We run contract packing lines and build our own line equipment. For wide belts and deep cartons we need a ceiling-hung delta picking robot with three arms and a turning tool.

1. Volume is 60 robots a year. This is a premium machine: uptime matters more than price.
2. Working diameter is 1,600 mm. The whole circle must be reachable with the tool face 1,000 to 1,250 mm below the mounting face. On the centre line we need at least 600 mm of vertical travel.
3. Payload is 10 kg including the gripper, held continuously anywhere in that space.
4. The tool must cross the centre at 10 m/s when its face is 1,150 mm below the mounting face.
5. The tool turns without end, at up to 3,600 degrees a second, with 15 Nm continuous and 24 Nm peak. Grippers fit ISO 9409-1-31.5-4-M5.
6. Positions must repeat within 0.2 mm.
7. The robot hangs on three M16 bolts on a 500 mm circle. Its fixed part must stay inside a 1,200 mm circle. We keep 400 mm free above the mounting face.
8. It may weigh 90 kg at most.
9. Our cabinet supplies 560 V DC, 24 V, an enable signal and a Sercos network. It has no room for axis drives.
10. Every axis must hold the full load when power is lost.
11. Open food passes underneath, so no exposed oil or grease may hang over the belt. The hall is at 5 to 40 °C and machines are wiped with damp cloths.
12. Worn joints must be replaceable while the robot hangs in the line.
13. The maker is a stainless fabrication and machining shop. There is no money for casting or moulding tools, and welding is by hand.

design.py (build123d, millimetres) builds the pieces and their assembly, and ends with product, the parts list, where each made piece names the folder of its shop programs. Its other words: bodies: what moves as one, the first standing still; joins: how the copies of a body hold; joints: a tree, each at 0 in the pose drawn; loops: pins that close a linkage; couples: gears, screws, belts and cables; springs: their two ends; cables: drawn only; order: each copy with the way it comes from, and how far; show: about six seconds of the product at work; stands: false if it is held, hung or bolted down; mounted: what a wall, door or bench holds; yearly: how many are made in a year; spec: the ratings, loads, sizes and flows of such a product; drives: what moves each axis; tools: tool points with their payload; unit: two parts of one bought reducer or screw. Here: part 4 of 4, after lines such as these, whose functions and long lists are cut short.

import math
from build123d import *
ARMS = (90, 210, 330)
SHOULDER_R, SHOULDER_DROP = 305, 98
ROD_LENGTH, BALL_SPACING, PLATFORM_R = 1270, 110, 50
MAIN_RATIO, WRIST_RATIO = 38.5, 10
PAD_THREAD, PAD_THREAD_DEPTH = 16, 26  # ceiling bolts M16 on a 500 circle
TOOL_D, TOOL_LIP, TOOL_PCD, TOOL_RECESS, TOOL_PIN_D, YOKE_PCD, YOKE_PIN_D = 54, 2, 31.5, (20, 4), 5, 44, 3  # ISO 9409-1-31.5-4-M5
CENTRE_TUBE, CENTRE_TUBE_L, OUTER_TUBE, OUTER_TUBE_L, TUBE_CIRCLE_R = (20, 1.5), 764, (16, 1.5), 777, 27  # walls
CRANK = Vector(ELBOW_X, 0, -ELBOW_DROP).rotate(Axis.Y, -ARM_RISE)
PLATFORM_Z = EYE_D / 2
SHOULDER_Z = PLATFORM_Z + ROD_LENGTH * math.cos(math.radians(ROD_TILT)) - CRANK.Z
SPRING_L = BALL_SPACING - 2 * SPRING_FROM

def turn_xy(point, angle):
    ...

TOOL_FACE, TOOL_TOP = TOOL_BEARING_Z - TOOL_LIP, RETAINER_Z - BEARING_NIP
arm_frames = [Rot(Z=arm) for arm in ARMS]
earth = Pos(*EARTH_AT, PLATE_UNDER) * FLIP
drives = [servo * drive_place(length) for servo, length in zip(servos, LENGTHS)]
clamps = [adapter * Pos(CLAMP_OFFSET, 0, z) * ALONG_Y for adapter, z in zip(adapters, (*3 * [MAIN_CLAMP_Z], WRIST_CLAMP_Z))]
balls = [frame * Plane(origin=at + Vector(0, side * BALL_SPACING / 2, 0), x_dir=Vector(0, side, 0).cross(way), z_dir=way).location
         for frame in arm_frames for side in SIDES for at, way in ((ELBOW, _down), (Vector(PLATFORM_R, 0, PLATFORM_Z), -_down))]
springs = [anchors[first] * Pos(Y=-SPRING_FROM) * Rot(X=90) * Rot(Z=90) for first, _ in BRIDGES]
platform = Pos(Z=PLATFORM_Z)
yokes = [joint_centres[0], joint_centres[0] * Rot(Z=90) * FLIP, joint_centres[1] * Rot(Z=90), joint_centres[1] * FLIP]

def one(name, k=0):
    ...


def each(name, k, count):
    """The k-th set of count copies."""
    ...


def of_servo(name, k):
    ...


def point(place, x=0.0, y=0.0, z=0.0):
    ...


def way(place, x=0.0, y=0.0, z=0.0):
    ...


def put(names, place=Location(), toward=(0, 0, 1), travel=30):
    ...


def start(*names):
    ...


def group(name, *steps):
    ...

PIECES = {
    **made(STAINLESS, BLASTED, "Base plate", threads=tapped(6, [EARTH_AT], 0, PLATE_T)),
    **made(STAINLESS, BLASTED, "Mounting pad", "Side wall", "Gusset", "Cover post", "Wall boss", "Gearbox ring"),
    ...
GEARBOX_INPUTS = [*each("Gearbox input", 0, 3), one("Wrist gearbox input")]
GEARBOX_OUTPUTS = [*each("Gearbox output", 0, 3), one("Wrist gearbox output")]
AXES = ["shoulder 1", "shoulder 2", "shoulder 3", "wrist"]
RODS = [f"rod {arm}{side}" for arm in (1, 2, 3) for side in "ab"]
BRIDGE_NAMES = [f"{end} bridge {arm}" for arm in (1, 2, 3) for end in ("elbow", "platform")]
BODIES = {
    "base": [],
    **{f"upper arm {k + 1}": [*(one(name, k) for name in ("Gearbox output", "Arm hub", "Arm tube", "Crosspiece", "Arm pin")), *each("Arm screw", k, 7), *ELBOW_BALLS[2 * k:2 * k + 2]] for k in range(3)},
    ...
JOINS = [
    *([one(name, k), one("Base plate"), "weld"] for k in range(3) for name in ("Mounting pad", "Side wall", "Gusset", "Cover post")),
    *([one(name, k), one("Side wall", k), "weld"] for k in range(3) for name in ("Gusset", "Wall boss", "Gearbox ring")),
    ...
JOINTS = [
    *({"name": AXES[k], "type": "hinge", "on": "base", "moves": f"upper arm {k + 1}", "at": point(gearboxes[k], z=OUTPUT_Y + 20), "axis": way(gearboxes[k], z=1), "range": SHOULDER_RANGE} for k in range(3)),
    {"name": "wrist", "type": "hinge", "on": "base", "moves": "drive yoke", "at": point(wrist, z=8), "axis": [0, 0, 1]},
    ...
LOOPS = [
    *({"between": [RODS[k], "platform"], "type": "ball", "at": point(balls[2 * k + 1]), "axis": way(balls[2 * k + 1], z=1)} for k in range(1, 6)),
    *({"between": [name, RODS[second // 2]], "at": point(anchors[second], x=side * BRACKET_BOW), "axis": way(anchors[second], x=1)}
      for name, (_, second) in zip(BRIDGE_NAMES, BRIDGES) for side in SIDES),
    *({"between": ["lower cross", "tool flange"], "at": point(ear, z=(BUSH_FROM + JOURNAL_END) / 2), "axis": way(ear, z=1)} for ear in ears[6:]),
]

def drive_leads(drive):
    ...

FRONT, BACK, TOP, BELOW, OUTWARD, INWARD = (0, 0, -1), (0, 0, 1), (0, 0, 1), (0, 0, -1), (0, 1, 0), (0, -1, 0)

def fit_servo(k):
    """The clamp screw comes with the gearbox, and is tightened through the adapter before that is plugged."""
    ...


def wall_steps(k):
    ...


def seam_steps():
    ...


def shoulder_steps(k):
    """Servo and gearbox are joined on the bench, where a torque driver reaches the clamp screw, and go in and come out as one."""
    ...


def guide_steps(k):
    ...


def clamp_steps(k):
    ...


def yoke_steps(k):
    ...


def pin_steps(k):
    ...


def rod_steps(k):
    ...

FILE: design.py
ORDER = [
    start(one("Base plate")), put(each("Mounting pad", 0, 3), toward=BELOW),
    *(step for k in range(3) for step in wall_steps(k)),
    *(put(one(name, k), toward=BELOW, travel=60) for name in ("Gusset", "Cover post", "Wall boss") for k in range(3)), *seam_steps(),
    *(put(copy, earth, TOP, 40) for copy in (one("Earth stud"), one("Earth spring ring"), one("Earth nut"), one("Earth washer"), one("Earth washer", 1), one("Earth nut", 1))),
    *(step for k in range(3) for step in shoulder_steps(k)),
    put(one("Wrist O-ring")), put([one(f"Wrist gearbox {part}") for part in ("base", "ring", "adapter", "output", "input")], travel=50),
    put(one("Hub clamp screw", 3), clamps[3], TOP, 50), put(each("Sealing washer", 0, 4), toward=BELOW), put(each("Wrist gearbox screw", 0, 4), toward=BELOW), *fit_servo(3),
    group("telescope", start(one("Centre tube")),
          group("upper guide", *guide_steps(0), put(one("Centre film"), travel=60)), put("@upper guide", travel=300),
          group("middle guide", *guide_steps(1), put(each("Outer film", 0, 3), travel=50)), put("@middle guide", toward=BELOW, travel=50), *clamp_steps(6),
          put(each("Outer tube", 0, 3), toward=BELOW, travel=OUTER_TUBE_L), group("block", *guide_steps(2)), put("@block", toward=BELOW, travel=40), *(step for k in range(6) for step in clamp_steps(k)),
          yoke_steps(1), put("@yoke 2"), put(one("Tube pin"), yokes[1], (1, 0, 0), 40), yoke_steps(2), put("@yoke 3", toward=BELOW, travel=40), put(one("Stem pin"), yokes[2], (1, 0, 0), 50),
          put(one("Joint cross")), *pin_steps(1), yoke_steps(0), put("@yoke 1"), *pin_steps(0),
          put(one("Joint cross", 1), toward=BELOW), *pin_steps(2)),
    put("@telescope", toward=BELOW, travel=40), {"put": [one("Yoke clamp screw")], "path": [way(yokes[0], x=70), [0, 0, -300]]},
    group("platform", start(one("Platform")), put([one("Tool bearing outer"), one("Tool bearing inner")]), put(one("Bearing retainer")), put(each("Retainer screw", 0, 6)),
          put(one("Tool flange"), toward=BELOW), put(each("Yoke pin", 0, 2)), yoke_steps(3), put("@yoke 4"), put(each("Yoke screw", 0, 6), travel=40),
          *(put(one("Ball pin", ball), balls[ball], OUTWARD) for ball in range(1, 12, 2))),
    put("@platform", toward=BELOW), *pin_steps(3),
    *(step for k, rod in enumerate(RODS) for step in (rod_steps(k), {"put": [f"@{rod}"], "path": [way(balls[2 * k], y=11), way(arm_frames[k // 2], x=60)]})),
    *(put(one("Spring", k), arm_frames[k // 2], (1, 0, 0)) for k in range(6)),
]


def shoulder_angles(x, y, z):
    """How far the three arms swing down for the platform to move by x, y and z."""
    angles = []
    for arm in ARMS:
        out, across_arm = turn_xy((x, y), -arm)
        reach = Vector(out + PLATFORM_R - SHOULDER_R, SHOULDER_Z - PLATFORM_Z - z)
        bend = math.acos((CRANK.length**2 + reach.length**2 + across_arm**2 - ROD_LENGTH**2) / (2 * CRANK.length * reach.length))
        angles.append(round(math.degrees(math.atan2(reach.Y, reach.X) - bend + math.atan2(CRANK.Z, CRANK.X)), 2))
    return angles


# Two picks: down, up, across with a turn of the tool, down and up. x, y, z, the tool's turn, seconds.
CYCLE = ((-480, 0, 110, 0, 0.7), (-480, 0, 10, 0, 0.35), (-480, 0, 110, 0, 0.35), (0, 0, 120, 90, 0.4), (480, 0, 110, 180, 0.4), (480, 0, 10, 180, 0.35), (480, 0, 110, 180, 0.35),
         (0, 440, 110, 180, 0.6), (0, 440, 10, 180, 0.35), (0, 440, 110, 180, 0.35), (0, 0, 120, 270, 0.4), (0, -440, 110, 360, 0.4), (0, -440, 10, 360, 0.35),
         (0, -440, 110, 360, 0.35), (0, 0, 60, 360, 0.4), (0, 0, 0, 360, 0.2))

product = {
    "name": "Extended-reach delta picking robot",
    "yearly": 60,
    "pieces": PIECES,
    "bodies": BODIES,
    "joins": JOINS,
    "joints": JOINTS,
    "loops": LOOPS,
    "couples": [{"follows": f"{axis} motor", "drive": axis, "ratio": MAIN_RATIO if k < 3 else WRIST_RATIO, "between": [GEARBOX_INPUTS[k], GEARBOX_OUTPUTS[k]], "unit": True} for k, axis in enumerate(AXES)],
    "springs": [{"copy": one("Spring", k), "from": [name, point(springs[k])], "to": [name, point(springs[k], z=SPRING_L)]} for k, name in enumerate(BRIDGE_NAMES)],
    # Continuous: the motor's torque through the gearing; peak: what the gearbox bears.
    "drives": [{"joint": axis, "by": [of_servo("Stator", k), of_servo("Magnet rotor", k)], "brake": True,
                **({"rated": 80, "peak": 230, "speed": 935} if k < 3 else {"rated": 15, "peak": 24, "speed": 3600})} for k, axis in enumerate(AXES)],
    "tools": [{"on": one("Tool flange"), "at": point(platform, z=TOOL_FACE), "payload_kg": 10}],
    "cables": [cable for drive in drives for cable in drive_leads(drive)],
    "order": ORDER,
    "show": [{"move": dict(zip(AXES, (*shoulder_angles(x, y, z), turn))), "seconds": seconds} for x, y, z, turn, seconds in CYCLE],
    "stands": False,
    "mounted": each("Mounting pad", 0, 3),
    "spec": {"grams": 80000, "mates": [[one("Tool flange"), f"PCD {TOOL_PCD}"], [one("Mounting pad"), f"M{PAD_THREAD}"]]},
}
